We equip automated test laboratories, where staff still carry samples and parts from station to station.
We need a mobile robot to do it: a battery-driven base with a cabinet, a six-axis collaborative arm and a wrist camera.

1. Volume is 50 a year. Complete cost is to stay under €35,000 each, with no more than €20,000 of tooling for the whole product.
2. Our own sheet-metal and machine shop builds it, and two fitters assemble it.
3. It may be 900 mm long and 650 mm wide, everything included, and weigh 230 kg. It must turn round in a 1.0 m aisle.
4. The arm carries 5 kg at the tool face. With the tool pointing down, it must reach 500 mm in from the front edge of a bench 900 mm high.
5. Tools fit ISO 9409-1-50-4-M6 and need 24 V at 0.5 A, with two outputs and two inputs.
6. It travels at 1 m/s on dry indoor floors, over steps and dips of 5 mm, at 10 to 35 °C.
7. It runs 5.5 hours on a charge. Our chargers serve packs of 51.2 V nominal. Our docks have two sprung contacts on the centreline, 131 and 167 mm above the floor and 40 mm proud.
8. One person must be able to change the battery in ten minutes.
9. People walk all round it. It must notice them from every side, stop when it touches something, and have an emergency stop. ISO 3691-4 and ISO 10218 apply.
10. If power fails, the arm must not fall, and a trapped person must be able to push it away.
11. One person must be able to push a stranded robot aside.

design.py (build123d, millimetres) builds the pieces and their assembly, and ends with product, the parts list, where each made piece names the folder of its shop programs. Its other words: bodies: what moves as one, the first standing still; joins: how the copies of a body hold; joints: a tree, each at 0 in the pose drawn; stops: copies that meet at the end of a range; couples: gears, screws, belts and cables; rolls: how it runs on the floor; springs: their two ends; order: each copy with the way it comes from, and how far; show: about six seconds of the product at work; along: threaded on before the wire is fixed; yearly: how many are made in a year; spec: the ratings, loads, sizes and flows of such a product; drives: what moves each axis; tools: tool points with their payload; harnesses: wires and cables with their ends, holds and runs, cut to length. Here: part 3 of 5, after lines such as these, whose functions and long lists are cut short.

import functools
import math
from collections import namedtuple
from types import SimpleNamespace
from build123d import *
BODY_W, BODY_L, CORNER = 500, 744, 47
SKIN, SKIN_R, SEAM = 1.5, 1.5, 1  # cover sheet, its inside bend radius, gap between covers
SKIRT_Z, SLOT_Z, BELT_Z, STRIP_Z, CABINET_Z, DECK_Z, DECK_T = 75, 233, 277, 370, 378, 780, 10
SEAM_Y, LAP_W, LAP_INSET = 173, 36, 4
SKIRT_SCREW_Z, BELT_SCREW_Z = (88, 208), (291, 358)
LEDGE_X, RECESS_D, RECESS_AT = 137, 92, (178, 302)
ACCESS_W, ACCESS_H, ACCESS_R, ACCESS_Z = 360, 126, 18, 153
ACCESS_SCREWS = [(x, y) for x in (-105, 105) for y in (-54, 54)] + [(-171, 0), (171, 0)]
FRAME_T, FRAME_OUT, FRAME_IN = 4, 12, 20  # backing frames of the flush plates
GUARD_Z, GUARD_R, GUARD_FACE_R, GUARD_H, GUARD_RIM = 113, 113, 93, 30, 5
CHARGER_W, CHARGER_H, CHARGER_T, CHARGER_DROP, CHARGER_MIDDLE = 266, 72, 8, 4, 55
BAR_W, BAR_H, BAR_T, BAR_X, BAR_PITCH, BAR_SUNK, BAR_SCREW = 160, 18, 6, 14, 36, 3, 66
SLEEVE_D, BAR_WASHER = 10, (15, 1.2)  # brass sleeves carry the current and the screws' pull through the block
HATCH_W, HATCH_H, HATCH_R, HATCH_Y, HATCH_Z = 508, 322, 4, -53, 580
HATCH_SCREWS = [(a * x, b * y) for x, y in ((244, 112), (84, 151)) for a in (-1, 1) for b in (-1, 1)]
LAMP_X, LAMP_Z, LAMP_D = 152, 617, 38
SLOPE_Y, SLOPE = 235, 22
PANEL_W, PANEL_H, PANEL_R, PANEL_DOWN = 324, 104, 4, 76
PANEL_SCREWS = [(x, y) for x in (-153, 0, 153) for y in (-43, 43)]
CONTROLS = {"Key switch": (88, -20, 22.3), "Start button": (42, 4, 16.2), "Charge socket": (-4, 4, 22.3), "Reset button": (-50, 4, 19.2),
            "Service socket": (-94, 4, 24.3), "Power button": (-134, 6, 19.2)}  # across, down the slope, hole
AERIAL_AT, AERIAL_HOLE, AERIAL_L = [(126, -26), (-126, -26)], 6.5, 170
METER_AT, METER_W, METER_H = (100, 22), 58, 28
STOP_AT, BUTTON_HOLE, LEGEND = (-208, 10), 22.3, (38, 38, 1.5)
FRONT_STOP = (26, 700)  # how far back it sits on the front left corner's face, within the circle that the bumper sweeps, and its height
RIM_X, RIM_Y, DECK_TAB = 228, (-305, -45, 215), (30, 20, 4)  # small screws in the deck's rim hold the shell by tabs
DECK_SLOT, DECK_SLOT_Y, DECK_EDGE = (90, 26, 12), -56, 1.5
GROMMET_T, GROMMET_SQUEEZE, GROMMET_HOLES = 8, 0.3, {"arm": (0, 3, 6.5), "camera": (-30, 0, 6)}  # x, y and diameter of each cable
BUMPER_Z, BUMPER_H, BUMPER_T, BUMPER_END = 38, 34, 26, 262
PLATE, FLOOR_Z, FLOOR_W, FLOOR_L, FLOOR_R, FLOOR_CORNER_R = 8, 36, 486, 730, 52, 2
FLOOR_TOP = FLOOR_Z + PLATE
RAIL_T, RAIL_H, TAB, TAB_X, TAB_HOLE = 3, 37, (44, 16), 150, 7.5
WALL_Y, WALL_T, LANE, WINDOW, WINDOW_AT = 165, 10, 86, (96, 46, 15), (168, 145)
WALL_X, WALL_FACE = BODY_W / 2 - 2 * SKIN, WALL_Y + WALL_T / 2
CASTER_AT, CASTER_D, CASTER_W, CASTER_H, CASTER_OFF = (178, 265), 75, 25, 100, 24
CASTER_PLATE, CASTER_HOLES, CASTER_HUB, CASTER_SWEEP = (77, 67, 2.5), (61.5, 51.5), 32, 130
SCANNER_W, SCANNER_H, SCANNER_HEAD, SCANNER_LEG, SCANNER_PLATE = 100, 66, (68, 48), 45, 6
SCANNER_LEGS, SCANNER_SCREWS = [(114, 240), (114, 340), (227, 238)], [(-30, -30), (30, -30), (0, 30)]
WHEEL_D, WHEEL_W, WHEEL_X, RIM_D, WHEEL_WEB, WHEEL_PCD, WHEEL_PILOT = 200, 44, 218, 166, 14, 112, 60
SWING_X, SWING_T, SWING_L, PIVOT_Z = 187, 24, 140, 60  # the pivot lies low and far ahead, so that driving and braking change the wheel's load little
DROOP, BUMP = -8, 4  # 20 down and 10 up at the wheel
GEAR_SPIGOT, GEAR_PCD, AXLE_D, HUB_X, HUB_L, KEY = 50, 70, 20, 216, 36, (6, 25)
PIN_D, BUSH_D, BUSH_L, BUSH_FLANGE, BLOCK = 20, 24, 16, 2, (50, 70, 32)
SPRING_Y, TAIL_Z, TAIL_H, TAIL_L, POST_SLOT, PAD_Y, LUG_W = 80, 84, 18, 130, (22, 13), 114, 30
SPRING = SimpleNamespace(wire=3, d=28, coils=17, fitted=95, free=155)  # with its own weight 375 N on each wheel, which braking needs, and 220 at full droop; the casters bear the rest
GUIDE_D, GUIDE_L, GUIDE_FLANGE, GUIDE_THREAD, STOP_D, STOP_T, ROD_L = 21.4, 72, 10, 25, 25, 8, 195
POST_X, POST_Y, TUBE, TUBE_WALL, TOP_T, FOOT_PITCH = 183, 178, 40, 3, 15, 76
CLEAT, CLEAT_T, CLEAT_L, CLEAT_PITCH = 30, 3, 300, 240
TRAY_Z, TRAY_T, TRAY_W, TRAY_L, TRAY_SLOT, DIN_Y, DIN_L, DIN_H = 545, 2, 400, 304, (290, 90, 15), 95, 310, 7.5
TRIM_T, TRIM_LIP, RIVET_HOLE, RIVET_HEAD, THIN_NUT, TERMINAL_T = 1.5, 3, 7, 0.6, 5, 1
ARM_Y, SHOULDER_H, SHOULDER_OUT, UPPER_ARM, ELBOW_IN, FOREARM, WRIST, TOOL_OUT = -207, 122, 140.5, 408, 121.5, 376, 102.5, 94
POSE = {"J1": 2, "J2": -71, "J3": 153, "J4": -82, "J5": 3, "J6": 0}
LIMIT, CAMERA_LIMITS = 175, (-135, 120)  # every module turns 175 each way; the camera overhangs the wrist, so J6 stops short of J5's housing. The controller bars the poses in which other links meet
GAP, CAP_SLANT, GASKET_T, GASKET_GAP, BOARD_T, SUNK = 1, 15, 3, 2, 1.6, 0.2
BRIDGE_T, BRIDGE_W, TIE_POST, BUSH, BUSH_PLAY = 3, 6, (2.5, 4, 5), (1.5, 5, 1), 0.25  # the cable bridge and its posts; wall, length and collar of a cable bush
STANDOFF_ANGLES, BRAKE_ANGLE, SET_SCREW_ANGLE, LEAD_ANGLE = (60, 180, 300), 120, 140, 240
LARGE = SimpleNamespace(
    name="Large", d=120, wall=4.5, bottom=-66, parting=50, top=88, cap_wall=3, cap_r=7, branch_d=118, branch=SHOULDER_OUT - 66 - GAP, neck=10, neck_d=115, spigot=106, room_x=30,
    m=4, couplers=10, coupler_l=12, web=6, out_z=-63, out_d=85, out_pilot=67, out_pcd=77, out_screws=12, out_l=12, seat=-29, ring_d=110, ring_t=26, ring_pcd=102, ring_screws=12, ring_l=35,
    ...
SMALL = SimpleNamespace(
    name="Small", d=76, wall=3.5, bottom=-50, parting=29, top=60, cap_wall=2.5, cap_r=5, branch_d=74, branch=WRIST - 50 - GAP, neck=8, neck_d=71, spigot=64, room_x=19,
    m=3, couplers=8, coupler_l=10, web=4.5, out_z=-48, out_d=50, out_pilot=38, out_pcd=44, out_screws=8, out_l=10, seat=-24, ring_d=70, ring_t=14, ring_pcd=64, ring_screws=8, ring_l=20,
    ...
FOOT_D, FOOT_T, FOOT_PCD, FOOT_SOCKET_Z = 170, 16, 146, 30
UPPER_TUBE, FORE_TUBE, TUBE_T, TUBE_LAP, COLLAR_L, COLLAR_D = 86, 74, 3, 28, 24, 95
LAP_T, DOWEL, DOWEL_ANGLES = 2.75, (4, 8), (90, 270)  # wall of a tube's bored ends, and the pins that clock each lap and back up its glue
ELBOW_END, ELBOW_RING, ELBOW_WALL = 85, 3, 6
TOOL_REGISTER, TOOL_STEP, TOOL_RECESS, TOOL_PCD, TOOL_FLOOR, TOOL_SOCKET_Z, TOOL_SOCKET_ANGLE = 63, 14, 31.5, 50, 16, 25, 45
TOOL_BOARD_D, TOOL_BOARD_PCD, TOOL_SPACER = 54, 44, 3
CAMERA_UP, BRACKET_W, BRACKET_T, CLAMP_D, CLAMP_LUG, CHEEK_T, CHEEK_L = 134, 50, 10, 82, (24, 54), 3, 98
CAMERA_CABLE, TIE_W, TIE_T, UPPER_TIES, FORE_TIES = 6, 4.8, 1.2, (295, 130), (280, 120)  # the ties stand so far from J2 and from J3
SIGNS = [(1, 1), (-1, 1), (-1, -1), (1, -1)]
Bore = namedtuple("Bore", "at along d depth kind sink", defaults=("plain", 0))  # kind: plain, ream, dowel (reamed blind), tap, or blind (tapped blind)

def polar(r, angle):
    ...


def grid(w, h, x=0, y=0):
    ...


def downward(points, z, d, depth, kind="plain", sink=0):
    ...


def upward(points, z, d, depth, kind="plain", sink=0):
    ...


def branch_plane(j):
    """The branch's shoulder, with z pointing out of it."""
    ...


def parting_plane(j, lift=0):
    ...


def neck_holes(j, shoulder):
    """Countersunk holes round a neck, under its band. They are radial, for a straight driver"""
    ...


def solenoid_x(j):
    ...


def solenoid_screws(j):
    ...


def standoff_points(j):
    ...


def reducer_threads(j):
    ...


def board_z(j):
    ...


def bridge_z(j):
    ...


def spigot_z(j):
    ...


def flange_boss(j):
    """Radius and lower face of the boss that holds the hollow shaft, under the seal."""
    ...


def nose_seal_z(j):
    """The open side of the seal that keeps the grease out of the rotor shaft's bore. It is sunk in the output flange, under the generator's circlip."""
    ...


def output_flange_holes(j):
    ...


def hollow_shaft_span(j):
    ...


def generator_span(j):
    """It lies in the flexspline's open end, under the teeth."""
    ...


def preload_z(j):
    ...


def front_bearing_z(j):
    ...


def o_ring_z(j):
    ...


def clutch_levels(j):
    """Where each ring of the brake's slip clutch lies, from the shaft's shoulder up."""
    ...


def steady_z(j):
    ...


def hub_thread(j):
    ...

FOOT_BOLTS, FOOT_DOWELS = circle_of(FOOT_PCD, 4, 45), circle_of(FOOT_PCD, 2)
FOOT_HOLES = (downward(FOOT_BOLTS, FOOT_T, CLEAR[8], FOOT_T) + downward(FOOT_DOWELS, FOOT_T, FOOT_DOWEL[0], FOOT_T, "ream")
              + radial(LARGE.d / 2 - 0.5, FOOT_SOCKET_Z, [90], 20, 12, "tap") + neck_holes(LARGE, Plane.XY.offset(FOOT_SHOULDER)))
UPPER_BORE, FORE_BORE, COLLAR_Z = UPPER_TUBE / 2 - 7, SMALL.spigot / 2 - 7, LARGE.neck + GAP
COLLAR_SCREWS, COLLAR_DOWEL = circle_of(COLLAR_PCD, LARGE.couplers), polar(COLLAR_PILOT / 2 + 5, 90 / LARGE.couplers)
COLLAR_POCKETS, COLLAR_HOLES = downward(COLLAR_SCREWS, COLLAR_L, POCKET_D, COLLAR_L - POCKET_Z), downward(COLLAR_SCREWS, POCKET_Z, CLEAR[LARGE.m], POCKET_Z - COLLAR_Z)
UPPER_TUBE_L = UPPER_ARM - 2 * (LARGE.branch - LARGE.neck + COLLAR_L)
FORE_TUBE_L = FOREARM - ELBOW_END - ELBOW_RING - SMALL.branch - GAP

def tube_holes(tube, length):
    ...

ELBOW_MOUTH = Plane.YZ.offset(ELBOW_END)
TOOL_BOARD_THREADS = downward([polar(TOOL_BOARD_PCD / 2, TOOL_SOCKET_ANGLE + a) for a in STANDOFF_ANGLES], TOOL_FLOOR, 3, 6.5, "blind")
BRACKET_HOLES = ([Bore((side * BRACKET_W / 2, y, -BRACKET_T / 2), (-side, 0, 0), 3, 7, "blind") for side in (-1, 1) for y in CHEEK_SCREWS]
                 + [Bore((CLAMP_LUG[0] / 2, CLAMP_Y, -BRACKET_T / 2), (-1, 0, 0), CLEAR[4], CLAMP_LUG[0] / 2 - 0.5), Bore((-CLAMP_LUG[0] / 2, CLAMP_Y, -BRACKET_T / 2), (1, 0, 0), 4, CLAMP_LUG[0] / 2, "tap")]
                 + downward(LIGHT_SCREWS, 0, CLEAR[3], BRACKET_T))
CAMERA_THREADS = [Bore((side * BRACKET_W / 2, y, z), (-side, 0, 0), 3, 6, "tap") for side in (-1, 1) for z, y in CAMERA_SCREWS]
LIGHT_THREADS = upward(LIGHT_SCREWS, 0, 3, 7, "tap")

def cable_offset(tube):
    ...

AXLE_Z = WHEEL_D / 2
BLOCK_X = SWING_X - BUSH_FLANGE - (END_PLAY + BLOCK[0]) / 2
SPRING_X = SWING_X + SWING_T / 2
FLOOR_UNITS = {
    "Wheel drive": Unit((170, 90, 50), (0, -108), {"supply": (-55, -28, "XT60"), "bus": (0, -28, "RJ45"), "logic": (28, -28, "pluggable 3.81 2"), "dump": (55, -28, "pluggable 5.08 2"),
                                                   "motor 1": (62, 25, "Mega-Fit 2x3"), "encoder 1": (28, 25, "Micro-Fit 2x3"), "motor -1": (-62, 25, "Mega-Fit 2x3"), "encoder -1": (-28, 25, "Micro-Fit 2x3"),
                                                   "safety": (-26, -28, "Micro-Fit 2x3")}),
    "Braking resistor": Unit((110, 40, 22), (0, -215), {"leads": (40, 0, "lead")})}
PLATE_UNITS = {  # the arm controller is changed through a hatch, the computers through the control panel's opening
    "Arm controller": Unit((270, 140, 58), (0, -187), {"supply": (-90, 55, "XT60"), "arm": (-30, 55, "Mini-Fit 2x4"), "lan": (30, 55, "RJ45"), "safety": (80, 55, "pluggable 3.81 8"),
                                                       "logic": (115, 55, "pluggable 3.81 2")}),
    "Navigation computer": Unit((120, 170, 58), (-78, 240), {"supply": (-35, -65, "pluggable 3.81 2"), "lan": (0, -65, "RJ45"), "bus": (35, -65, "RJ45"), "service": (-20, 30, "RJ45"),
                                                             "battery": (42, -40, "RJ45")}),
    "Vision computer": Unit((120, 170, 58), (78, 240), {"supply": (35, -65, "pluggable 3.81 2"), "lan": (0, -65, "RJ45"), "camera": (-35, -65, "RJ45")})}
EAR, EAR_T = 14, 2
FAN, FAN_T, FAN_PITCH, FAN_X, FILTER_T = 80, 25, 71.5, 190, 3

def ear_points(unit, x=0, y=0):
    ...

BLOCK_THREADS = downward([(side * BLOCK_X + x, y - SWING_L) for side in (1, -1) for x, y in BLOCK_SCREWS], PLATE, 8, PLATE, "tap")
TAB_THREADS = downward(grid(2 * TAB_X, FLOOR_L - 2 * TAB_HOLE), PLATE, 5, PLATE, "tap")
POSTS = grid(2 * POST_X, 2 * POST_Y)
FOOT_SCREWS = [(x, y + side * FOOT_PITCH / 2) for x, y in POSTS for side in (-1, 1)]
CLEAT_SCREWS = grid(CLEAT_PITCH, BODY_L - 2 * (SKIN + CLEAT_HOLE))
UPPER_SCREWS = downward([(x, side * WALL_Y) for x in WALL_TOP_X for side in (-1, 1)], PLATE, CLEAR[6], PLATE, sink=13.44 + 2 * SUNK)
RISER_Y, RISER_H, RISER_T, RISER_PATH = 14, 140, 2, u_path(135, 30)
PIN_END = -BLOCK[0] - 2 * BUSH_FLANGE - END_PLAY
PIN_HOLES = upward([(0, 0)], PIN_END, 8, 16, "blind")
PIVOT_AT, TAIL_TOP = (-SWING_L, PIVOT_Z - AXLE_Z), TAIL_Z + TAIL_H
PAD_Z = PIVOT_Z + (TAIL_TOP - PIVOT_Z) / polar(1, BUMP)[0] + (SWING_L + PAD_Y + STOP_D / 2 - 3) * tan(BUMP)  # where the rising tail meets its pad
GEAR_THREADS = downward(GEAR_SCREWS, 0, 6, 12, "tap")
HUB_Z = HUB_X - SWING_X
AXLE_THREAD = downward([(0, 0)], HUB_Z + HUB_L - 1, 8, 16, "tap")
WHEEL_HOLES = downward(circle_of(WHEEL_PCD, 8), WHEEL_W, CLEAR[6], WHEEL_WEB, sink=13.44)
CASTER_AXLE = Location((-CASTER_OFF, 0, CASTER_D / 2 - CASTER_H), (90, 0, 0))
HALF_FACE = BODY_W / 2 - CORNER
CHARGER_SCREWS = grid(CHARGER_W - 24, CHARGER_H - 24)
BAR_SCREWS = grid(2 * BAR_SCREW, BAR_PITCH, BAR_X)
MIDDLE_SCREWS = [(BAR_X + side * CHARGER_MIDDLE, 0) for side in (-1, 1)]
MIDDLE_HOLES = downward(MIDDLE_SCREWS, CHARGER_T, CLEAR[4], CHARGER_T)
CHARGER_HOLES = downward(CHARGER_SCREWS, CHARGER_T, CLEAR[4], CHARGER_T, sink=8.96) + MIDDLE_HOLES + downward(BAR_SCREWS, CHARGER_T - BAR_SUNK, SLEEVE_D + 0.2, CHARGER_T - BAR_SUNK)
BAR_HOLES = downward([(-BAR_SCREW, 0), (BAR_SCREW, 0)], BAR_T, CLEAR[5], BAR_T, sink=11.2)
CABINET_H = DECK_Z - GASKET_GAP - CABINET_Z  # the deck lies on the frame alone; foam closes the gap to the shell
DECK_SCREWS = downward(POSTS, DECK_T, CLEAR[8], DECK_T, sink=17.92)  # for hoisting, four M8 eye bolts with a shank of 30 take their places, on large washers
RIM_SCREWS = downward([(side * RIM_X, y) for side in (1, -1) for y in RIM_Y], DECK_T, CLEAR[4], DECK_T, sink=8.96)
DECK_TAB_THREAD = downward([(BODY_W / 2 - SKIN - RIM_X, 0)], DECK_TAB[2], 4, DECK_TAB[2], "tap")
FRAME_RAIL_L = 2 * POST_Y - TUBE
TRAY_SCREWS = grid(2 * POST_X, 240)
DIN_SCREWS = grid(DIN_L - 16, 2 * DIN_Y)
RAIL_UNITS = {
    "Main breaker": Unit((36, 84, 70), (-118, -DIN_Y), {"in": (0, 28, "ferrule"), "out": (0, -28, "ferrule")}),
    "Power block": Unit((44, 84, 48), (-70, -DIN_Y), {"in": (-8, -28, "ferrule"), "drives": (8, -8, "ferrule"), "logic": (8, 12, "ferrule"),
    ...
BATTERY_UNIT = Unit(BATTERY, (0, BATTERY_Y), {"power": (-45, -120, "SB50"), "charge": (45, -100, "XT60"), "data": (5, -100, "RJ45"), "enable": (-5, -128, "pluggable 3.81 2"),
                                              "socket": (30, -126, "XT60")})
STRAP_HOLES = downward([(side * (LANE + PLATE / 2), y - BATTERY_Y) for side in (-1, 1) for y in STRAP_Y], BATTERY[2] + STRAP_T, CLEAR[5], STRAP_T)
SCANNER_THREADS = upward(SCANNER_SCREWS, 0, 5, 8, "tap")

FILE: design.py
# ======== Where each copy stands, what holds it and when it goes on
PLACES, BODIES, JOINS, JOINTS, COUPLES, DRIVES, STOPS, SPRINGS, ORDER = {}, {"chassis": []}, [], [], [], [], [], [], []
X, Y, Z = Vector(1, 0, 0), Vector(0, 1, 0), Vector(0, 0, 1)


def put_all(piece, places, body="chassis"):
    """Enters copies of a piece, and gives their names."""
    have = PLACES.setdefault(piece, [])
    names = [f"{piece}-{len(have) + k + 1}" for k in range(len(places))]
    have.extend(places)
    BODIES.setdefault(body, []).extend(names)
    return names


def put(piece, place, body="chassis"):
    return put_all(piece, [place], body)[0]


def frame(origin, x, z):
    return Plane(origin, x_dir=x, z_dir=z).location


def listed(vector):
    return [round(v, 4) + 0.0 for v in vector]


def point(place, *at):
    return listed((place * Pos(*at)).position)


def way(place, *along):
    return listed((place * Pos(*along)).position - place.position)


def screws(piece, place, bores, lift=0, body="chassis"):
    """A screw in each hole, its head lift outside the hole's mouth. Those of the arm, the frame and the running gear go in with medium threadlocker."""
    return put_all(piece, [place * Plane(Vector(b.at) - Vector(b.along) * lift, z_dir=-Vector(b.along)).location for b in bores], body)


def step(names, source=None, travel=40):
    names = [names] if isinstance(names, str) else list(names)
    return {"put": names, "from": listed(source), "travel": travel} if source else {"put": names}


def driven(names, aside=None):
    """The steps in which screws go in, one for each direction. aside: the move that brings them over their holes."""
    steps = {}
    for name in names:
        piece, _, number = name.rpartition("-")
        source = way(PLACES[piece][int(number) - 1], 0, 0, 1)
        steps.setdefault(tuple(source), step([], source, int(piece.rpartition("x")[2]) + (5 if aside else 2)))["put"].append(name)
    return [{"put": s["put"], "path": [listed(Vector(s["from"]) * s["travel"]), listed(aside)]} if aside else s for s in steps.values()]


def group(name, steps, source, travel):
    return [{"group": name, "steps": steps}, step("@" + name, source, travel)]


def join(kind, one, *others):
    JOINS.extend([other, one, kind] for other in others)


def hinge(name, on, moves, at, axis, **more):
    JOINTS.append({"name": name, "type": "hinge", "on": on, "moves": moves, "at": listed(at), "axis": listed(axis), **more})


def corner_place(sx, sy, z, thickness):
    """A plate drawn for the corner at +x, +y, turned or turned over into another."""
    return frame((0, 0, z + thickness * (sx != sy)), X * sx, Z * sx * sy)


def end_place(end, z, half=BODY_L / 2):
    """An end cover at the front (-1) or the rear (1)."""
    return frame((0, end * half, z), X * -end, Z)


def side_place(side, x, thickness, y, z, along=1):
    """A flat piece upright in a side, its outer face at x."""
    return frame((side * (x - thickness * (side == along)), y, z), Y * along, X * along)


def build_chassis():
    floor = put("Floor plate", Pos(0, 0, FLOOR_Z))
    ORDER.append(step(floor))
    for end in (-1, 1):
        wall = put("Cross wall", frame((0, end * WALL_Y + WALL_T / 2, FLOOR_TOP), X, -Y))
        join("weld", floor, wall)  # MAG fillets, in a jig that holds the walls by their top holes
        ORDER.append(step(wall, Z))
        for side in (-1, 1):
            gusset = put("Gusset", side_place(side, LANE + PLATE, PLATE, end * WALL_FACE, FLOOR_TOP, end))
            shelf = put("Caster shelf", corner_place(side, end, CASTER_H, PLATE))
            join("weld", gusset, floor, wall, shelf)
            join("weld", wall, shelf)
            ORDER.extend([step(gusset, Y * end, 200), step(shelf, X * side, 160)])
    lugs = put_all("Stop lug", [Pos(side * SPRING_X, WALL_FACE - WALL_T, PAD_Z + STOP_T) for side in (1, -1)])
    join("weld", "Cross wall-2", *lugs)
    ORDER.append(step(lugs, -Y))


def build_casters():
    for k, (sx, sy) in enumerate(SIGNS, 1):
        top = Pos(sx * CASTER_AT[0], sy * CASTER_AT[1], CASTER_H)
        fork = top * Rot(0, 0, -90)
        parts = [put("Caster plate", top), put("Caster fork", fork, f"caster fork {k}"), put("Caster wheel", fork, f"caster wheel {k}")]
        hinge(f"swivel {k}", "chassis", f"caster fork {k}", top.position, Z)
        hinge(f"caster {k}", f"caster fork {k}", f"caster wheel {k}", (fork * CASTER_AXLE).position, X)
        ORDER.extend([step(parts, -Z, 110), *driven(screws("Cap screw M8x12", top, upward(grid(*CASTER_HOLES), 0, 8, 0), CASTER_PLATE[2]))])


def build_drive(side, name):
    swing, wheel, out = f"{name} swing arm", f"{name} wheel", X * side
    axle, pivot = (frame((side * SWING_X, y, z), Y * side, out) for y, z in ((0, AXLE_Z), (-SWING_L, PIVOT_Z)))
    block = put("Pivot block", Pos(side * BLOCK_X, -SWING_L, FLOOR_TOP))
    bushes = put_all("Pivot bush", [frame((side * BLOCK_X + end * BLOCK[0] / 2, -SWING_L, PIVOT_Z), Y, X * end) for end in (-1, 1)])
    arm, pin = put("Swing arm", side_place(side, SWING_X + SWING_T, SWING_T, 0, AXLE_Z), swing), put("Pivot pin", pivot, swing)
    keeper = put("End washer", pivot * Pos(0, 0, PIN_END - 3), swing)
    motor, shaft = put("Gearmotor", axle, swing), put("Gearmotor shaft", axle, wheel)
    hub, washer = put("Wheel hub", axle * Pos(0, 0, HUB_Z), wheel), put("End washer", axle * Pos(0, 0, HUB_Z + HUB_L), wheel)
    rim_place = axle * Pos(0, 0, WHEEL_X - SWING_X)
    rim, tread = put("Wheel rim", rim_place, wheel), put("Wheel tread", rim_place, wheel)
    post, seat = Pos(side * SPRING_X, SPRING_Y, 0), TAIL_TOP
    top = seat + SPRING.fitted
    rod, stop = put("Spring post", post * Pos(0, 0, FLOOR_Z - THIN_NUT + ROD_L)), put("Droop stop", post * Pos(0, 0, FLOOR_TOP))
    spring, guide = put("Wheel spring", post * Pos(0, 0, seat)), put("Spring guide", post * Pos(0, 0, top))
    lock = put("Nut M10", post * Pos(0, 0, top + GUIDE_FLANGE))
    pad = put("Bump stop", Pos(side * SPRING_X, PAD_Y, PAD_Z))
    join("glue", f"Stop lug-{1 + (side < 0)}", pad)
    join("press", block, *bushes)
    join("press", arm, pin)
    join("glue", "Floor plate-1", stop)
    hinge(f"{name} suspension", "chassis", swing, pivot.position, X, range=[DROOP, BUMP])
    hinge(wheel, swing, wheel, rim_place.position, X)
    STOPS.extend({"joint": f"{name} suspension", "at": at, "between": [arm, other]} for at, other in ((DROOP, stop), (BUMP, pad)))
    SPRINGS.append({"copy": spring, "from": [swing, point(post, 0, 0, seat)], "to": ["chassis", point(post, 0, 0, top)]})
    DRIVES.append({"joint": wheel, "by": [motor, shaft], "rated": 23, "peak": 68, "speed": 573, "brake": True})  # the wheel drive's limit, 1.0 m/s, for the tread's grip
    ORDER.extend([step(stop, Z), step(pad, -Z)])
    ORDER.extend(group(f"{name} drive", [
        step(arm), step(pin, out, 90), step([motor, shaft], -out, 80), *driven(screws("Cap screw M6x35", axle, GEAR_THREADS, SWING_T, swing)),
        *group(f"{name} pivot", [step(block), step(bushes[0], -X), step(bushes[1], X)], -out, 60), step(keeper, -out, 10), *driven(screws("Cap screw M8x16", pivot, PIN_HOLES, 3, swing))], out, 260))
    ORDER.extend([*driven(screws("Cap screw M8x40", Pos(0, 0, FLOOR_Z), [h for h in BLOCK_THREADS if h.at[0] * side > 0], BLOCK[2])),
                  step(rod, Z, 70), step(put("Thin nut M10", post * Pos(0, 0, FLOOR_Z - THIN_NUT)), -Z, 10), step(spring, Z, 140), step(guide, Z, 120), step(lock, Z),
                  step(hub, out, 50), step(washer, out), *driven(screws("Cap screw M8x16", axle, AXLE_THREAD, 4, wheel)),
                  step([rim, tread], out, 60), *driven(screws("Sunk screw M6x25", rim_place, WHEEL_HOLES, body=wheel))])


UNITS = {"Battery": (BATTERY_UNIT, Pos(*BATTERY_UNIT.at, FLOOR_TOP))}

for units, level in ((FLOOR_UNITS, FLOOR_TOP), (PLATE_UNITS, CABINET_Z), (RAIL_UNITS, TRAY_Z + TRAY_T + DIN_H)):
    UNITS.update({name: (unit, Pos(*unit.at, level)) for name, unit in units.items()})
SCANNER_Z = CASTER_H + PLATE + SCANNER_LEG + SCANNER_PLATE
SCANNERS = {end: frame((-end * RECESS_AT[0], end * RECESS_AT[1], SCANNER_Z), X * end, Z) for end in (-1, 1)}  # front left


def screw_down(units):
    for name, unit in units.items():
        place = UNITS[name][1]
        ORDER.extend([step(put(name, place), Z, 60), *driven(screws("Button screw M4x8", place, downward(ear_points(unit), EAR_T, 4, 0)))])


def line_opening(piece, host, place):
    trim = put(piece, place)
    join("snap", host, trim)
    return step(trim, way(place, 0, 0, 1), 20)


def build_base_electrics():
    for wall, end, side in ((1, -1, 1), (2, 1, -1), (2, 1, 1)):
        ORDER.append(line_opening("Window trim", f"Cross wall-{wall}", frame((side * WINDOW_AT[0], end * WALL_FACE, FLOOR_TOP + WINDOW_AT[1]), X, Y * -end)))
    screw_down(FLOOR_UNITS)
    ORDER.append(step(put("Battery", UNITS["Battery"][1]), Y, 340))
    ORDER.extend(driven(screws("Cap screw M5x12", UNITS["Battery"][1], STRAP_HOLES)))
    for end, place in SCANNERS.items():
        legs = [(-end * x, end * y) for x, y in SCANNER_LEGS]
        ORDER.append(step(put_all("Scanner leg", [Pos(x, y, CASTER_H + PLATE) for x, y in legs]), Z, 15))
        ORDER.extend(group("front scanner" if end < 0 else "rear scanner", [
            step(put("Scanner plate", corner_place(-end, end, SCANNER_Z - SCANNER_PLATE, SCANNER_PLATE))), step([put("Scanner", place), put("Scanner head" if end < 0 else "Rear scanner head", place)], Z),
            *driven(screws("Cap screw M5x12", place, SCANNER_THREADS, SCANNER_PLATE))], Z, 80))
        ORDER.extend(driven(screws("Cap screw M5x12", Pos(), downward(legs, SCANNER_Z, 5, 0))))


def access_place(end, depth):
    return frame((0, end * (BODY_L / 2 - depth), ACCESS_Z), X * -end, Y * end)


TIERS = [("Skirt", SKIRT_Z, "Slot floor", SLOT_Z - SKIN, SKIRT_SCREW_Z), ("Belt", BELT_Z, "Slot ceiling", BELT_Z, BELT_SCREW_Z)]


def build_end_cover(end, tier, low, ledge, ledge_z, screw_z):
    name, skirt = f"{'rear' if end > 0 else 'front'} {tier.lower()}", tier == "Skirt"
    cover, flat = put(f"{tier} end", end_place(end, low)), put("Rear slot floor" if skirt and end > 0 else ledge, end_place(end, ledge_z))
    inner = put_all(f"{tier} lap", [side_place(side, BODY_W / 2 - SKIN, SKIN, end * SEAM_Y, low, end) for side in (-1, 1)])
    if skirt:
        inner.append(put("Access frame", access_place(end, SKIN + FRAME_T)))
    join("weld", cover, flat, *inner)  # the ledge by TIG, ground flush; laps and frame by spot welds
    steps = [step(cover), step(inner, Y * -end, 30), step(flat, Z if skirt else -Z)]
    if skirt:
        screen = put("End screen", frame((0, end * (SEAM_Y + SEAM / 2), SLOT_Z), X * -end, Y * end))
        join("weld", flat, screen)
        steps.append(step(screen, Z))
    lift = [[0, 0, SCANNER_HEAD[1]]] * (skirt and end < 0)  # over the front scanner's head
    ORDER.extend([{"group": name, "steps": steps}, {"put": ["@" + name], "path": [*lift, [0, end * 240, 0]]}])


def build_side_covers(tier, low, ledge, ledge_z, screw_z):
    for side, name in ((1, "left"), (-1, "right")):
        cover, flat = put(f"{tier} side", side_place(side, BODY_W / 2, SKIN, 0, low)), put("Side ledge", frame((side * LEDGE_X, 0, ledge_z), X * side, Z))
        join("weld", cover, flat)
        steps = [step(cover), step(flat, X * -side)]
        if tier == "Skirt":
            guard = put("Wheel guard", frame((side * BODY_W / 2, 0, GUARD_Z), Y * side, X * side))
            screen = put("Side screen", side_place(side, LEDGE_X + SKIN, SKIN, 0, SLOT_Z))
            join("weld", cover, guard)
            join("weld", flat, screen)
            steps += [step(guard, X * side), step(screen, Z)]
        ORDER.extend(group(f"{name} {tier.lower()}", steps, X * side, 140))


def screw_covers(ends, levels):
    ORDER.extend(driven(screws("Cover screw M4x10", Pos(), [Bore((side * BODY_W / 2, end * WALL_Y, z), (-side, 0, 0), 4, 0) for side in (1, -1) for end in ends for z in levels])))


def build_covers():
    """The rear skirt goes on last, as it does after a change of battery."""
    skirt, belt = TIERS
    build_end_cover(-1, *skirt)
    for end in (-1, 1):
        build_end_cover(end, *belt)
    build_side_covers(*belt)
    screw_covers((-1, 1), BELT_SCREW_Z)
    build_side_covers(*skirt)
    screw_covers([-1], SKIRT_SCREW_Z)
    build_end_cover(1, *skirt)
    screw_covers([1], SKIRT_SCREW_Z)


CHARGER_PLACE = access_place(1, 0) * Pos(0, -CHARGER_DROP, 0)


def build_base_ends():
    place, steps = CHARGER_PLACE, [step(put("Rear plate", access_place(1, SKIN)))]
    steps += [step(put("Charging block", place), Y), *driven(screws("Sunk screw M4x16", place, CHARGER_HOLES[:4])), *driven(screws("Bright screw M4x16", place, MIDDLE_HOLES)),
              step(put_all("Nut M4", [place * Pos(x, y, -SKIN - 3.2) for x, y in CHARGER_SCREWS + MIDDLE_SCREWS]), -Y, 12)]
    bars = [place * Pos(BAR_X, side * BAR_PITCH / 2, CHARGER_T - BAR_SUNK) for side in (1, -1)]
    studs = [place * Pos(x, y, -BAR_WASHER[1]) for x, y in BAR_SCREWS]
    steps += [step(put_all("Charging bar", bars), Y), *driven([name for bar in bars for name in screws("Contact screw M5x25", bar, BAR_HOLES)]),
              step(put_all("Contact sleeve", [place * Pos(x, y) for x, y in BAR_SCREWS]), -Y, 22), step(put_all("Contact washer", studs), -Y, 18),
              step(put_all("Nut M5", [stud * Pos(0, 0, -4.7) for stud in studs]), -Y, 18),
              step(put_all("Nut M5", [stud * Pos(0, 0, -9.4 - TERMINAL_T * (x < 0)) for stud, (x, y) in zip(studs, BAR_SCREWS)]), -Y, 14)]  # lock nuts; one on each bar clamps its ring terminal
    ORDER.extend([*group("charging plate", steps, Y, 40), step(put("Front plate", access_place(-1, SKIN)), -Y)])
    for end in (-1, 1):
        ORDER.extend(driven(screws("Cover screw M4x6", access_place(end, 0), downward(ACCESS_SCREWS, 0, 4, 0))))


def build_bumpers():
    for end, name in ((-1, "front"), (1, "rear")):
        rail, bumper = (put(piece, end_place(end, z, FLOOR_L / 2 + RAIL_T)) for piece, z in (("Bumper rail", FLOOR_Z), ("Bumper", BUMPER_Z)))
        tabs = put_all("Rail tab", [end_place(end, FLOOR_TOP, FLOOR_L / 2) * Pos(side * TAB_X, 0) for side in (-1, 1)])
        join("weld", rail, *tabs)  # a fillet at each end of a tab
        join("glue", rail, bumper)
        ORDER.extend([*group(f"{name} bumper", [step(rail), step(tabs, Y * -end), step(bumper, Y * end, 130)], Y * end, 130),
                      *driven(screws("Cap screw M5x12", Pos(0, 0, FLOOR_Z), [h for h in TAB_THREADS if h.at[1] * end > 0], RAIL_T))])


def build_frame():
    level = Pos(0, 0, STRIP_Z)
    upper, riser = put("Upper plate", level), put("Cable riser", Pos(0, RISER_Y, CABINET_Z))
    join("weld", upper, riser)
    ORDER.extend([*group("upper plate", [step(upper), step(riser, Z)], Z, 40), *driven(screws("Sunk screw M6x20", level, UPPER_SCREWS, -SUNK))])
    screw_down(PLATE_UNITS)
    for side in (1, -1):
        place = Pos(side * FAN_X, 0, CABINET_Z + FILTER_T)
        ORDER.extend([step(put("Fan filter", place * Pos(0, 0, -FILTER_T)), Z), step(put("Fan", place), Z), *driven(screws("Cap screw M4x35", place, downward(grid(FAN_PITCH, FAN_PITCH), FAN_T, 4, 0)))])
    feet = put_all("Frame foot", [Pos(x, y, CABINET_Z) for x, y in POSTS])
    posts = put_all("Frame post", [Pos(x, y, CABINET_Z + PLATE) for x, y in POSTS])
    top, bar = put("Arm plate", Pos(0, ARM_Y, DECK_Z - TOP_T)), put("Deck bar", Pos(0, POST_Y, DECK_Z - TOP_T))
    rails = {side: put_all("Frame rail", [frame((side * POST_X, FRAME_RAIL_L / 2, z - TUBE / 2), X, -Y) for z in (TRAY_Z - RIVET_HEAD, DECK_Z - 2 * TOP_T)]) for side in (1, -1)}
    for (sx, sy), foot, post in zip(SIGNS, feet, posts):
        join("weld", post, foot, bar if sy > 0 else top, *rails[sx])  # MAG fillets, in a jig that holds feet and top by their holes
    nuts = put_all("Rivet nut", [Pos(x, y, TRAY_Z - RIVET_HEAD) for x, y in TRAY_SCREWS])
    for (sx, sy), nut in zip(SIGNS, nuts):
        join("crimp", rails[sx][0], nut)
    ORDER.extend(group("frame", [step(top), step(posts[2:], -Z), step(rails[1] + rails[-1], Y), step(posts[:2], Y), step(bar, Z), step(feet, -Z), step(nuts, Z, 20)], Z, 150))
    for side in (1, -1):
        ORDER.extend(driven(screws("Cap screw M8x16", Pos(), downward([p for p in FOOT_SCREWS if p[0] * side > 0], CABINET_Z + PLATE, 8, 0)), X * side * 100))
    tray = put("Electrical plate", Pos(0, 0, TRAY_Z))
    din = put_all("DIN rail", [Pos(0, end * DIN_Y, TRAY_Z + TRAY_T) for end in (-1, 1)])
    steps = [step(tray), line_opening("Plate trim", tray, Pos(0, 0, TRAY_Z)), step(din, Z), *driven(screws("Button screw M4x8", Pos(), downward(DIN_SCREWS, TRAY_Z + TRAY_T + 1, 4, 0))),
             step(put_all("Nut M4", [Pos(x, y, TRAY_Z - 3.2) for x, y in DIN_SCREWS]), -Z, 10)]
    for name, unit in RAIL_UNITS.items():
        join("snap", din[unit.at[1] > 0], put(name, UNITS[name][1]))
    ORDER.extend([{"group": "electrical plate", "steps": steps + [step([f"{name}-1" for name in RAIL_UNITS], Z)]}, {"put": ["@electrical plate"], "path": [[0, 0, 8], [TRAY_W + 30, 0, 0]]}])
    for side in (1, -1):
        ORDER.extend(driven(screws("Cap screw M5x16", Pos(), downward([p for p in TRAY_SCREWS if p[0] * side > 0], TRAY_Z + TRAY_T, 5, 0)), X * side * 100))


SLOPE_PLACE = Pos(0, SLOPE_Y, CABINET_Z + CABINET_H) * Rot(-SLOPE, 0, 0)
PANEL_PLACE = SLOPE_PLACE * Pos(0, PANEL_DOWN, 0)
LAMPS = [frame((side * LAMP_X, -BODY_L / 2, LAMP_Z), X, -Y) for side in (1, -1)]
FRONT_STOP_PLACE = frame((HALF_FACE + FRONT_STOP[0], FRONT_STOP[0] - BODY_L / 2, FRONT_STOP[1]), X + Y, X - Y)
PANEL_THREADS = {"Lamp": (22, 36), "Stop button": (22, 45), "Key switch": (22, 36), "Charge socket": (22, 24), "Start button": (16, 30), "Reset button": (19, 30),
                 "Power button": (19, 30), "Service socket": (24, 28), "Aerial": (6.35, 12)}  # thread, and depth behind the panel's face


def mount(piece, place, lift=0):
    """A unit goes through its panel, and its nut on from behind. lift: what lies under its head."""
    thread, depth = PANEL_THREADS[piece]
    return [step(put(piece, place * Pos(0, 0, lift)), way(place, 0, 0, 1), depth + 5), step(put(f"Panel nut {round(thread)}", place * Pos(0, 0, -SKIN - 3)), way(place, 0, 0, -1), depth)]


def build_cabinet():
    front, rear = put("Cabinet front", end_place(-1, CABINET_Z)), put("Cabinet rear", end_place(1, CABINET_Z))
    slope, panel_frame = put("Cabinet slope", SLOPE_PLACE * Pos(0, 0, -SKIN)), put("Panel frame", PANEL_PLACE * Pos(0, 0, -SKIN - FRAME_T))
    cleats = put_all("Cabinet cleat", [end_place(end, CABINET_Z, BODY_L / 2 - SKIN) for end in (-1, 1)])
    steps, pads = [step(front), step(cleats[0], Y)], []
    for side, name in ((1, "left"), (-1, "right")):
        wall = put("Cabinet side", side_place(side, BODY_W / 2, SKIN, 0, CABINET_Z))
        backing = put("Hatch frame", side_place(side, BODY_W / 2 - SKIN, FRAME_T, HATCH_Y, HATCH_Z))
        join("weld", wall, front, rear, slope, backing)  # corners by TIG, ground flush; frames and cleats by spot welds
        seats = [frame((side * (BODY_W / 2 - SKIN), y, CABINET_Z + CABINET_H - DECK_TAB[2]), X * -side, Z) for y in RIM_Y]
        tabs, spacers = put_all("Deck tab", seats), put_all("Deck spacer", [seat * Pos(*DECK_TAB_THREAD[0].at) for seat in seats])
        join("weld", wall, *tabs)
        JOINS.extend([spacer, tab, "glue"] for spacer, tab in zip(spacers, tabs))
        steps += group(f"{name} wall", [step(wall), step([backing, *tabs], X * -side)], X * side, 40)
        pads += spacers
    join("weld", front, cleats[0])
    join("weld", rear, cleats[1], slope)
    join("weld", slope, panel_frame)
    steps += [*group("rear wall", [step(rear), step(cleats[1], -Y)], Y, 60), *group("slope", [step(slope), step(panel_frame, -Z)], Z, 60), step(pads, Z)]
    for place in LAMPS:
        steps += mount("Lamp", place)
    ORDER.extend(group("cabinet", steps + mount("Stop button", PANEL_PLACE * Pos(*STOP_AT)) + mount("Stop button", FRONT_STOP_PLACE), Z, 420))
    for end in (-1, 1):
        ORDER.extend(driven(screws("Cap screw M5x12", Pos(), downward([p for p in CLEAT_SCREWS if p[1] * end > 0], CABINET_Z + CLEAT_T, 5, 0)), (0, -45 * end, 420)))
    panel, meter, out = put("Control panel", PANEL_PLACE * Pos(0, 0, -SKIN)), put("Battery meter", PANEL_PLACE * Pos(*METER_AT)), way(PANEL_PLACE, 0, 0, 1)
    join("snap", panel, meter)
    steps = [step(panel), step([meter, put("Legend plate", PANEL_PLACE * Pos(*CONTROLS["Key switch"][:2]))], out)]
    for piece, at in [*CONTROLS.items(), *[("Aerial", at) for at in AERIAL_AT]]:
        steps += mount(piece, PANEL_PLACE * Pos(*at[:2]), LEGEND[2] * (piece == "Key switch"))
    ORDER.extend([*group("control panel", steps, out, 60), *driven(screws("Bright screw M4x6", PANEL_PLACE, downward(PANEL_SCREWS, 0, 4, 0)))])
    level = Pos(0, 0, DECK_Z)
    deck, seal = put("Deck", level), put("Deck seal", level * Pos(0, 0, -GASKET_T))
    join("glue", deck, seal)
    ORDER.extend([*group("deck", [step(deck), step(seal, -Z), *stick("deck")], Z, 40), *driven(screws("Sunk screw M8x25", level, DECK_SCREWS)),
                  *driven(screws("Sunk screw M4x16", level, RIM_SCREWS))])


def build_hatches():
    grommet = put("Deck grommet", Pos(0, DECK_SLOT_Y, DECK_Z + DECK_T - GROMMET_T))
    join("press", "Deck-1", grommet)
    ORDER.append(step(grommet, Z, 15))
    for side in (1, -1):
        ORDER.append(step(put("Hatch", side_place(side, BODY_W / 2, SKIN, HATCH_Y, HATCH_Z)), X * side))
        ORDER.extend(driven(screws("Button screw M4x6", frame((side * BODY_W / 2, HATCH_Y, HATCH_Z), Y, X * side), downward(HATCH_SCREWS, 0, 4, 0))))


# The arm's frames: each module's own, and that of its output, which belongs to the neighbouring link
def on_branch(place, j):
    return place * branch_plane(j).location * Pos(0, 0, -spigot_z(j))


FOOT_PLACE = Pos(0, ARM_Y, DECK_Z + DECK_T)
OUTPUT, MODULE = {"J1": FOOT_PLACE * Pos(0, 0, SHOULDER_H)}, {}
MODULE["J1"] = OUTPUT["J1"] * Rot(0, 0, POSE["J1"])
OUTPUT["J2"] = on_branch(MODULE["J1"], LARGE)
MODULE["J2"] = OUTPUT["J2"] * Rot(0, 0, POSE["J2"])
MODULE["J3"] = MODULE["J2"] * Pos(UPPER_ARM, 0, 0) * Rot(0, 0, 180)
OUTPUT["J3"] = MODULE["J3"] * Rot(0, 0, 180 + POSE["J3"])
ELBOW_PLACE = OUTPUT["J3"] * Pos(0, 0, -ELBOW_IN)
MODULE["J4"] = ELBOW_PLACE * Pos(FOREARM, 0, 0) * Rot(0, 180, 0)
OUTPUT["J4"] = MODULE["J4"] * Rot(0, 0, -POSE["J4"])
MODULE["J5"] = OUTPUT["J4"] * on_branch(Pos(), SMALL).inverse()
OUTPUT["J5"] = MODULE["J5"] * Rot(0, 0, 90 - POSE["J5"])
MODULE["J6"] = OUTPUT["J5"] * on_branch(Pos(), SMALL).inverse()
OUTPUT["J6"] = MODULE["J6"] * Rot(0, 0, 90 - POSE["J6"])
FLANGE_PLACE = OUTPUT["J6"] * Pos(0, 0, -TOOL_OUT)
TOOL_PLACE = FLANGE_PLACE * Rot(0, 180, 0)
CAMERA_PLACE = TOOL_PLACE * Pos(0, 0, BRACKET_T - TOOL_STEP)
TOOL_BOARD_PLACE = FLANGE_PLACE * Pos(0, 0, TOOL_FLOOR + TOOL_SPACER) * Rot(0, 0, TOOL_SOCKET_ANGLE)
LINKS = ["chassis", "shoulder", "upper arm", "forearm", "wrist 1", "wrist 2", "tool"]
SIZE = {"J1": LARGE, "J2": LARGE, "J3": LARGE, "J4": SMALL, "J5": SMALL, "J6": SMALL}
PARTS = {}  # the copies of each module, by joint and piece


def build_module(name):
    """Enters one joint module, and gives the group in which it is built."""
    j, here, there, k = SIZE[name], MODULE[name], OUTPUT[name], int(name[1])
    case, out = (LINKS[k], LINKS[k - 1]) if k < 3 else (LINKS[k - 1], LINKS[k])
    spin, bolt, brake, p = f"{name} rotor", f"{name} brake pin", here * Rot(0, 0, BRAKE_ANGLE), PARTS.setdefault(name, {})
    star, level = f"{name} brake star", clutch_levels(j)

    def at(z):
        return here * Pos(0, 0, z)

    for piece, place, body in [
            ("housing", here, case), ("stator", here, case), ("front flange", here, case), ("shaft seal", at(j.seat), case), ("flexspline", here, case),
            ("preload washer", at(preload_z(j)), case), ("O-ring", at((j.seat + o_ring_z(j)) / 2), case),
            ("solenoid", brake, case), ("drive board", at(board_z(j)), case), ("gasket", here * parting_plane(j).location, case), ("cap", here, case), ("cable bridge", here, case),
            ("rotor shaft", here, spin), ("rotor", here, spin), ("wave generator", here, spin), ("shim ring", at(level.shim), spin), ("clutch spring", at(level.spring), spin),
            ("clutch nut", at(level.nut), spin), ("circlip", at(generator_span(j)[0] - j.clip[1]), spin),
            ("encoder hub", here, spin), ("motor encoder ring", here, spin), ("steady outer ring", at(steady_z(j)), spin), ("brake star", at(level.star), star),
            ("brake pin", brake, bolt), ("circular spline", there, out), ("output flange", there, out), ("hollow shaft", there, out), ("output encoder ring", here, out),
            ("steady inner ring", at(steady_z(j)), out), ("nose seal", at(nose_seal_z(j)) * Rot(180, 0, 0), out), ("slide ring", there * Pos(0, 0, j.bottom - GAP), out)]:
        p[piece] = put(f"{j.name} {piece}", place, body)
    seats = [at(front_bearing_z(j)), at(j.rear)]
    outer, inner = put_all(f"{j.name} bearing outer ring", seats, case), put_all(f"{j.name} bearing inner ring", seats, spin)
    washers = put_all(f"{j.name} friction washer", [at(z) for z in level.washers], spin)
    bushes = put_all(f"{j.name} cable bush", [at(flange_boss(j)[1]) * Rot(180, 0, 0), at(hollow_shaft_span(j)[1])], out)
    lower, middle, upper = (put_all(f"Standoff M3x{length}", [here * Pos(x, y, z) for x, y in standoff_points(j)], case)
                            for length, z in zip(j.standoffs, (j.floor, board_z(j) + BOARD_T, bridge_z(j) + BRIDGE_T)))
    spacer = put("Board spacer", here * Pos(*standoff_points(j)[1], bridge_z(j)), case)
    join("glue", p["housing"], p["stator"], p["gasket"])
    join("glue", p["rotor shaft"], p["rotor"])
    join("glue", p["encoder hub"], p["motor encoder ring"])
    join("glue", p["hollow shaft"], p["output flange"])  # it cures in the finished joint, centred by the steady bearing
    join("press", p["rotor shaft"], *inner, p["encoder hub"])
    join("press", p["encoder hub"], p["steady outer ring"])
    join("press", p["front flange"], p["shaft seal"])
    join("press", p["output flange"], p["nose seal"])
    join("glue", p["hollow shaft"], *bushes)
    join("snap", p["rotor shaft"], p["circlip"])
    up, down = way(here, 0, 0, 1), way(here, 0, 0, -1)
    axis = up if k < 4 else down
    hinge(name, LINKS[k - 1], LINKS[k], point(here, 0, 0, j.out_z), axis, range=[end - POSE[name] for end in (CAMERA_LIMITS if name == "J6" else (-LIMIT, LIMIT))])
    hinge(spin, case, spin, here.position, axis)
    hinge(f"{name} clutch", spin, star, at(j.pin_z).position, axis, holds_by=[washers[0], p["brake star"]])
    JOINTS.append({"name": f"{name} brake", "type": "slide", "on": case, "moves": bolt, "at": point(brake, solenoid_x(j), 0, j.pin_z), "axis": way(brake, -1, 0, 0), "range": [0, j.stroke]})
    STOPS.extend({"joint": f"{name} brake", "at": at, "between": [p["brake pin"], p["solenoid"]]} for at in (0, j.stroke))
    COUPLES.append({"follows": spin, "drive": name, "ratio": (j.ratio + 1) * (-1 if k < 3 else 1), "between": [p["wave generator"], p["circular spline"]], "unit": True})
    DRIVES.append({"joint": name, "by": [p["stator"], p["rotor"]], "rated": j.rated, "peak": j.peak, "speed": j.speed, "brake": True})
    DRIVES.append({"joint": f"{name} brake", "by": [p["solenoid"], p["brake pin"]], "rated": 2, "peak": 4, "speed": 200})
    depth = j.floor - j.bottom + 20
    return {"group": name, "steps": [
        step(p["housing"]), step(p["stator"], down, depth),
        # a mandrel through its bore guides the shaft against the magnets' pull
        *group(f"{name} shaft", [step(p["rotor shaft"]), step(p["rotor"], up, 60), step([inner[0], outer[0]], down, 50), step([inner[1], outer[1]], up)], down, depth + 20),
        *group(f"{name} front", [step(p["front flange"]), step([p["shaft seal"], p["O-ring"]], down), step(p["preload washer"], up)], down, 60),
        # the wave generator goes on its shaft first, and the rest of the reducer over it
        step([p["flexspline"], p["circular spline"], p["wave generator"]], down, 50), *driven(screws(f"Cap screw M{j.m}x{j.ring_l}", here, reducer_threads(j), j.ring_t, case)), step(p["circlip"], down),
        *[step(piece, up, 50) for piece in (p["shim ring"], p["clutch spring"], washers[0], p["brake star"], washers[1], p["clutch nut"])],
        step([p["solenoid"], p["brake pin"]], up, 50), *driven(screws("Cap screw M{}x{}".format(*j.solenoid_screw), brake, downward(solenoid_screws(j), j.floor + 2, 2, 0), body=case)),
        *group(f"{name} encoder", [step(p["encoder hub"]), step(p["motor encoder ring"], up), step([p["steady outer ring"], p["steady inner ring"]], up)], up, 50),
        *group(f"{name} output", [step(p["output flange"]), step(p["nose seal"], up), step(p["hollow shaft"], up), step(bushes[0], down), step(bushes[1], up)], down, depth + 30),
        *driven(screws(f"Cap screw M{j.m}x{j.out_l}", there, output_flange_holes(j), body=out)),
        step(lower, up, 50), step(p["drive board"], up), step(middle, up), step(p["output encoder ring"], up),
        *driven(screws("Set screw M3x4", here, hub_thread(j), body=out)), step([p["cable bridge"], spacer], up), step(upper, up), step(p["slide ring"], down, 20)]}


def couple(j, shoulder, body, aside=None):
    """The screws round a neck, and the rubber band that is stretched over them."""
    held = screws(f"Sunk screw M{j.m}x{j.coupler_l}", shoulder, neck_holes(j, Plane.XY), -SUNK, body)
    return [*driven(held[:-1]), *driven(held[-1:], aside), {"put": [put(f"{j.name} band", shoulder, body)], "in_place": "opened"}]  # a closed ring, rolled back off the neck until now


def couple_output(name, body, aside=None):
    return couple(SIZE[name], OUTPUT[name] * Pos(0, 0, spigot_z(SIZE[name])), body, aside)


def close_cap(name, aside=None):
    j, here, p = SIZE[name], MODULE[name], PARTS[name]
    path = [way(here, 0, 0, j.top - j.parting + j.d / 7)] + ([listed(aside)] if aside else [])
    held = screws("Sunk screw M3x10", here, downward(standoff_points(j), j.top, 3, 0), body=LINKS[int(name[1]) - (name > "J2")])
    return [{"put": [p["gasket"]], "path": path}, {"put": [p["cap"]], "path": path}, *driven(held, aside)]


ARM_SOCKET = FOOT_PLACE * frame((0, LARGE.d / 2 - 0.5, FOOT_SOCKET_Z), X, Y)
TOOL_SOCKET = FLANGE_PLACE * Rot(0, 0, TOOL_SOCKET_ANGLE) * frame((SMALL.d / 2, 0, TOOL_SOCKET_Z), Y, X)


def pin_laps(place, tube, length, ends, body):
    """Two dowels go through each end of a tube, flush, while its glue is wet."""
    pins = screws("Link dowel", place, tube_holes(tube, length), -DOWEL[1] - 0.1, body)
    for end, pair in zip(ends, (pins[:2], pins[2:])):
        join("press", end, *pair)
    return [step(pins[k::2], way(place, *polar(1, angle)), 12) for k, angle in enumerate(DOWEL_ANGLES)]


def build_collar(name, neck, fitting):
    out, coupling = way(neck, 0, 0, 1), put("Coupling ring", neck, "upper arm")
    pin = put("Link dowel", neck * Pos(*COLLAR_DOWEL, COLLAR_Z - DOWEL[1] / 2), "upper arm")
    join("press", coupling, pin)
    return group(f"{name} collar", [step(coupling), step(pin, out), step(fitting, out), *driven(screws("Cap screw M4x12", neck, COLLAR_HOLES, body="upper arm"))], way(neck, 0, 0, -1), 40)


def build_tool_flange():
    inward = way(FLANGE_PLACE, 0, 0, 1)
    return [step(put("Tool flange", FLANGE_PLACE, "tool")), step(put("Tool socket", TOOL_SOCKET, "tool"), way(TOOL_SOCKET, 0, 0, 1), 15),
            step(screws("Board spacer", FLANGE_PLACE, TOOL_BOARD_THREADS, body="tool"), inward), step(put("Tool board", TOOL_BOARD_PLACE, "tool"), inward),
            *driven(screws("Cap screw M3x10", FLANGE_PLACE, TOOL_BOARD_THREADS, TOOL_SPACER + BOARD_T, "tool"))]


def build_arm():
    modules = {name: build_module(name) for name in SIZE}
    up = {name: Vector(way(MODULE[name], 0, 0, 1)) for name in SIZE}
    necks = {name: MODULE[name] * branch_plane(SIZE[name]).location for name in SIZE}
    along, reach = Vector(way(MODULE["J2"], 1, 0, 0)), Vector(way(ELBOW_PLACE, 1, 0, 0))
    dowels = put_all("Foot dowel", [FOOT_PLACE * Pos(x, y, -DECK_T) for x, y in FOOT_DOWELS])
    join("press", "Deck-1", *dowels)
    ORDER.extend([step(dowels, Z), step(put("Foot", FOOT_PLACE), Z), *driven(screws("Cap screw M8x40", FOOT_PLACE, FOOT_HOLES[:4])), step(put("Arm socket", ARM_SOCKET), Y, 20),
                  step(put("Arm plug", ARM_SOCKET), Y, 20), modules["J1"], step("@J1", Z), *couple_output("J1", "chassis"), modules["J2"], step("@J2", up["J2"]), *couple_output("J2", "shoulder"),
                  *close_cap("J1")])
    fittings = put_all("Upper arm fitting", [necks["J2"], necks["J3"]], "upper arm")
    tube = put("Upper arm tube", necks["J2"] * Pos(0, 0, COLLAR_L), "upper arm")
    join("glue", tube, *fittings)
    ORDER.extend([*group("upper arm", [step(tube), *build_collar("J2", necks["J2"], fittings[0]), *build_collar("J3", necks["J3"], fittings[1]),
                                       *pin_laps(necks["J2"] * Pos(0, 0, COLLAR_L), UPPER_TUBE, UPPER_TUBE_L, fittings, "upper arm")], along, 30), *couple(LARGE, necks["J2"], "upper arm"),
                  modules["J3"], step("@J3", along), *couple(LARGE, necks["J3"], "upper arm"), *close_cap("J2")])
    mouth = ELBOW_PLACE * ELBOW_MOUTH.location
    elbow, trim, fitting = put("Elbow", ELBOW_PLACE, "forearm"), put("Elbow ring", mouth, "forearm"), put("Forearm fitting", necks["J4"], "forearm")
    lap = mouth * Pos(0, 0, ELBOW_RING) * Rot(0, 0, 90)
    tube, pins = put("Forearm tube", lap, "forearm"), pin_laps(lap, FORE_TUBE, FORE_TUBE_L, (elbow, fitting), "forearm")
    join("glue", tube, elbow, fitting)
    ORDER.extend([*group("forearm", [step(elbow), step(trim, reach), step(tube, reach), step(fitting, reach), *pins], -up["J3"], 15), *couple_output("J3", "forearm"),
                  modules["J4"], step("@J4", reach), *couple(SMALL, necks["J4"], "forearm"), *close_cap("J3"),
                  modules["J5"], step("@J5", -up["J4"]), *couple_output("J4", "wrist 1", (-250, 0, -40)), *close_cap("J4"),
                  modules["J6"], step("@J6", -up["J5"]), *couple_output("J5", "wrist 2"), *close_cap("J5", Y * -200),
                  *group("tool flange", build_tool_flange(), -up["J6"], 30),
                  *couple_output("J6", "tool"), *close_cap("J6", Z * 100)])


STRAPS = {}  # where each strap holds the camera's cable

def build_camera():
    place, ahead = CAMERA_PLACE, way(CAMERA_PLACE, 0, 0, 1)
    bracket = put("Camera bracket", place, "tool")
    cheeks = put_all("Camera cheek", [place * frame((x, 0, 0), Z, -X) for x in (BRACKET_W / 2 + CHEEK_T, -BRACKET_W / 2)], "tool")
    join("clamp", "Tool flange-1", bracket)
    ORDER.extend(group("camera", [
        step(bracket), step([put("Ring light", place, "tool"), put("Light diffuser", place, "tool")], ahead), *driven(screws("Cap screw M3x16", place, LIGHT_THREADS, BRACKET_T, "tool")),
        step(cheeks[0], way(place, 1, 0, 0)), step(cheeks[1], way(place, -1, 0, 0)), *driven(screws("Bright screw M3x8", place, BRACKET_HOLES[:6], CHEEK_T, "tool")),
        step(put("Camera", place, "tool"), way(place, 0, 0, -1), 110), *driven(screws("Bright screw M3x8", place, CAMERA_THREADS, CHEEK_T, "tool"))], ahead, 14))
    ORDER.extend(driven(screws("Cap screw M4x20", place, BRACKET_HOLES[6:7], body="tool")))
    for limb, place, tube, stations in (("Forearm", ELBOW_PLACE, FORE_TUBE, FORE_TIES), ("Upper arm", MODULE["J2"], UPPER_TUBE, UPPER_TIES)):
        for x in stations:
            strap = put(f"{limb} strap", place * frame((x - TIE_W / 2, 0, 0), -Z, X), limb.lower())
            STRAPS[strap] = {"by": strap, "at": point(place, x, 0, -cable_offset(tube)), "along": way(place, 1, 0, 0)}
            join("tie", f"{limb} tube-1", strap)
    ORDER.append({"put": list(STRAPS), "in_place": "tied"})


# Tie mounts: the copy that each sticks on, its place, the way it faces, and the way its cable runs
MOUNTS = {"front floor": ("Floor plate-1", (0, -290, FLOOR_TOP), Z, Y), "gusset": ("Gusset-4", (LANE + PLATE, 250, 197), X, Y), "shelf": ("Caster shelf-4", (110, 290, CASTER_H + PLATE), Z, Y),
          "front wall": ("Cross wall-1", (20, WALL_T - WALL_FACE, 295), Y, Z), "deck bar": ("Deck bar-1", (40, POST_Y, DECK_Z - TOP_T), -Z, Y),
          "arm plate": ("Arm plate-1", (14, ARM_Y + 70, DECK_Z - TOP_T), -Z, Y), "deck": ("Deck-1", (30, 10, DECK_Z), -Z, Y),
          "lamps": ("Arm plate-1", (14, ARM_Y - 70, DECK_Z - TOP_T), -Z, Y), "tray": ("Electrical plate-1", (30, 138, TRAY_Z), -Z, Y)}
STUCK = {}


def stick(*names):
    for name in names:
        host, at, out, along = MOUNTS[name]
        STUCK[name] = put("Tie mount", frame(at, along, out))
        join("glue", host, STUCK[name])
        yield step(STUCK[name], out, 10)


build_chassis()
build_casters()
build_drive(1, "left")
build_drive(-1, "right")
build_base_electrics()
build_bumpers()
ORDER.extend(stick("front floor", "front wall", "gusset", "shelf"))
build_frame()
ORDER.extend(stick("deck bar", "arm plate", "lamps", "tray"))
build_cabinet()
build_covers()
build_base_ends()
build_arm()
build_camera()
build_hatches()


# ======== Wiring
# 48 V      battery 51.2 V 28 Ah, with its own fuses and a main switch that the key opens -> main breaker 30 A -> power block; 28 A at most, as arm and wheels never work together.
#           The block fuses the converter with 6 A and the meter with 1 A, and passes the key's wires on to the base. All stays under 60 V, so nothing needs an earth.
# Charging  the bars feed the battery's charge relay with 15 A. The navigation computer reads the state of charge over the battery's data lead, and closes the relay only at the dock.
#           A mains charger in the panel's capped socket feeds a second input with 15 A. That needs no computer and wakes a pack that has cut off; a diode keeps the socket dead.
# 48 V safe power block -> two contactors in series -> branch fuses -> wheel drive (16 A) and arm controller (25 A). The safety controller holds both coils and watches their mirror contacts.
# Stops     On either stop button or a bumper it tells wheel drive and arm controller to brake, within 0.7 and 0.5 s. After 0.8 s it drops the contactors
#           and the wheel drive's two safe inputs, which cut torque and the brakes' current whatever the drive's program does (stop category 1).
#           A scanner's field stops the wheels in the same way, and the arm under power; the contactors drop only if the arm reports no standstill.
# Stance    the casters bear 1260 N, and all stay down to 194 N m sideways and 304 lengthwise. The arm controller holds tool and elbow to 1.0 m/s, so J1 and J2 have their full speed
#           within 380 of their axes. Stretched with 5 kg the arm then asks 112 N m at rest, and 154 at most when it is stopped from that speed.
#           The wheels are freed only while the arm reports, on two channels, that it stands folded over the deck; their stop then asks at most 190 N m.
# Fields    the safety controller reads each gearmotor's second encoder over a screened cable of its own, and checks that sine and cosine add up, so that a dead signal is no standstill.
#           It selects each scanner's field by speed and direction. The navigation computer gets the docking field only under 0.1 m/s, where the bumper's 26 mm are enough.
# By hand   the key stands at off, run or push; the safety controller reads run and push by a contact each. In push, and only while start is held, it lets the drive coast with open brakes.
#           The brakes have no other feed, so stop buttons, bumpers, or more than 0.3 m/s close them. A braked arm gives way through its clutches.
# 24 V      converter, 10 A, switched on by the power button -> logic block, with a fuse of 3 A for each of: both computers, safety controller, switch, radio,
#           the arm controller's logic, and the fans with the wheel drive's logic. The safety controller feeds scanners, lamps and its encoders, and reads key, start and reset.
# Wheels    wheel drive -> motor cable (phases 10 A, brake) and encoder cable of each gearmotor; it is led by the navigation computer over the drive bus.
# Arm       arm controller, fused with 25 A -> arm lead -> foot -> a chain of 48 V and CAN from board to board through the hollow shafts. J1 to J3 together take 25 A at their ratings,
#           one at its peak 15; as far as J3 three wires and contacts share each pole. The wrist and the tool take 4 A, and leave J3's board behind a fuse of 5 A.
#           The wires are fine-stranded, lie loose side by side (only the CAN pair is twisted) and are tied at both sides of each joint. On the axis alone they twist
#           1200 degrees a metre (wrist: 1700), and bear 1700 (3000). Each board drives its motor (9.2 A or 3.4 A) and its brake solenoid (12 V) by their own leads,
#           and reads its two encoder rings without a cable.
# Tool      the tool board ends the bus, and gives the socket a fused 24 V 0.75 A, two switched outputs, two digital and two analogue inputs.
# Camera    vision computer -> PoE cable along the outside of the arm; the camera feeds the ring light.
# Heat      some 130 W. The fans blow filtered air from the base, which is open at floor and slot, along the cabinet's steel skin and back through the cable opening.
# Free lengths of each harness, from each end or hold to the next:
CUT = {"J1 motor": [90], "J1 brake": [45], "J2 motor": [90], "J2 brake": [45], "J3 motor": [90], "J3 brake": [45], "J4 motor": [75], "J4 brake": [40], "J5 motor": [75],
       "J5 brake": [40], "J6 motor": [75], "J6 brake": [40], "Foot to J1": [50, 210], "J1 to J2": [42, 230, 50], "J2 to J3": [42, 135, 205, 135, 42], "J3 to J4": [60, 575, 31],
       "J4 to J5": [32, 165, 31], "J5 to J6": [32, 165, 31], "J6 to tool": [32, 130, 55], "Tool lead": [45],
       "Breaker to block": [100], "Block to contactor": [115], "Contactor link": [95], "Contactor to fuses": [125],
       "Converter feed": [270], "Logic feed": [205], "Safety supply": [130], "Switch supply": [210], "Radio supply": [295], "Radio patch": [110], "Safety patch": [135],
       "Arm supply": [445], "Arm logic": [395], "Arm stop": [420], "Arm patch": [485], "Navigation supply": [410], "Vision supply": [365], "Navigation patch": [395],
       "Vision patch": [465], "Coils": [120, 115, 120], "Left motor": [170], "Left encoder": [180], "Right motor": [170], "Right encoder": [180], "Braking leads": [145],
       "Drive bus": [585], "Battery data": [395], "Power loom": [185, 95, 245, 395, 365, 260, 230], "Signal loom": [260, 95, 405, 445, 240, 310, 50, 510, 215, 260, 370],
       "Charging leads": [285, 195], "Charging tails": [90, 105], "Socket leads": [365, 280], "Speed loom": [270, 95, 305, 345], "Network loom": [95, 255, 295, 430, 390],
       "Auxiliary loom": [205, 95, 365, 160, 320], "Front loom": [300, 145, 250, 275, 310, 225], "Stop circuit": [330],
       "Panel loom": [190, 190, 220, 285, 220, 135, 335, 395], "Aerial lead 1": [360], "Aerial lead 2": [185], "Service patch": [295], "Arm lead": [400, 54], "Light lead": [85],
       "Camera cable": [620, 161, 545, 166, 630, 130, 455]}
BOARD_PLUGS = {"Large": {"J1": (34, -16), "J2": (-36, 0), "J3": (0, -40), "J4": (-8, 42), "J5": (-33, 20)}, "Small": {"J1": (19, -11), "J2": (-20.5, 0), "J3": (1, -25), "J4": (-3, 26)},
               "Tool": {"J1": (-3, 18), "J2": (0, -16)}}
PATCH = {"kind": "Cat6 slim patch cable", "d": 3.8, "amps": 0.1}
HARNESSES = []


def harness(name, after, ends, runs, wires=(), cables=(), holds=None, cover=None):
    """A run names ends and holds in turn, with the points by which it is led between them."""
    lengths, laid = iter(CUT.get(name, ())), []
    for run in runs:
        via = [item for stop in run[:-1] for item in ((stop, next(lengths, 0)) if isinstance(stop, str) else (listed(stop),))] + [run[-1]]
        laid.append({"via": via, "cover": cover} if cover else via)
    HARNESSES.append({"name": name, "after": after, "ends": ends, "holds": holds or {}, "runs": laid, "wires": list(wires), "cables": list(cables)})
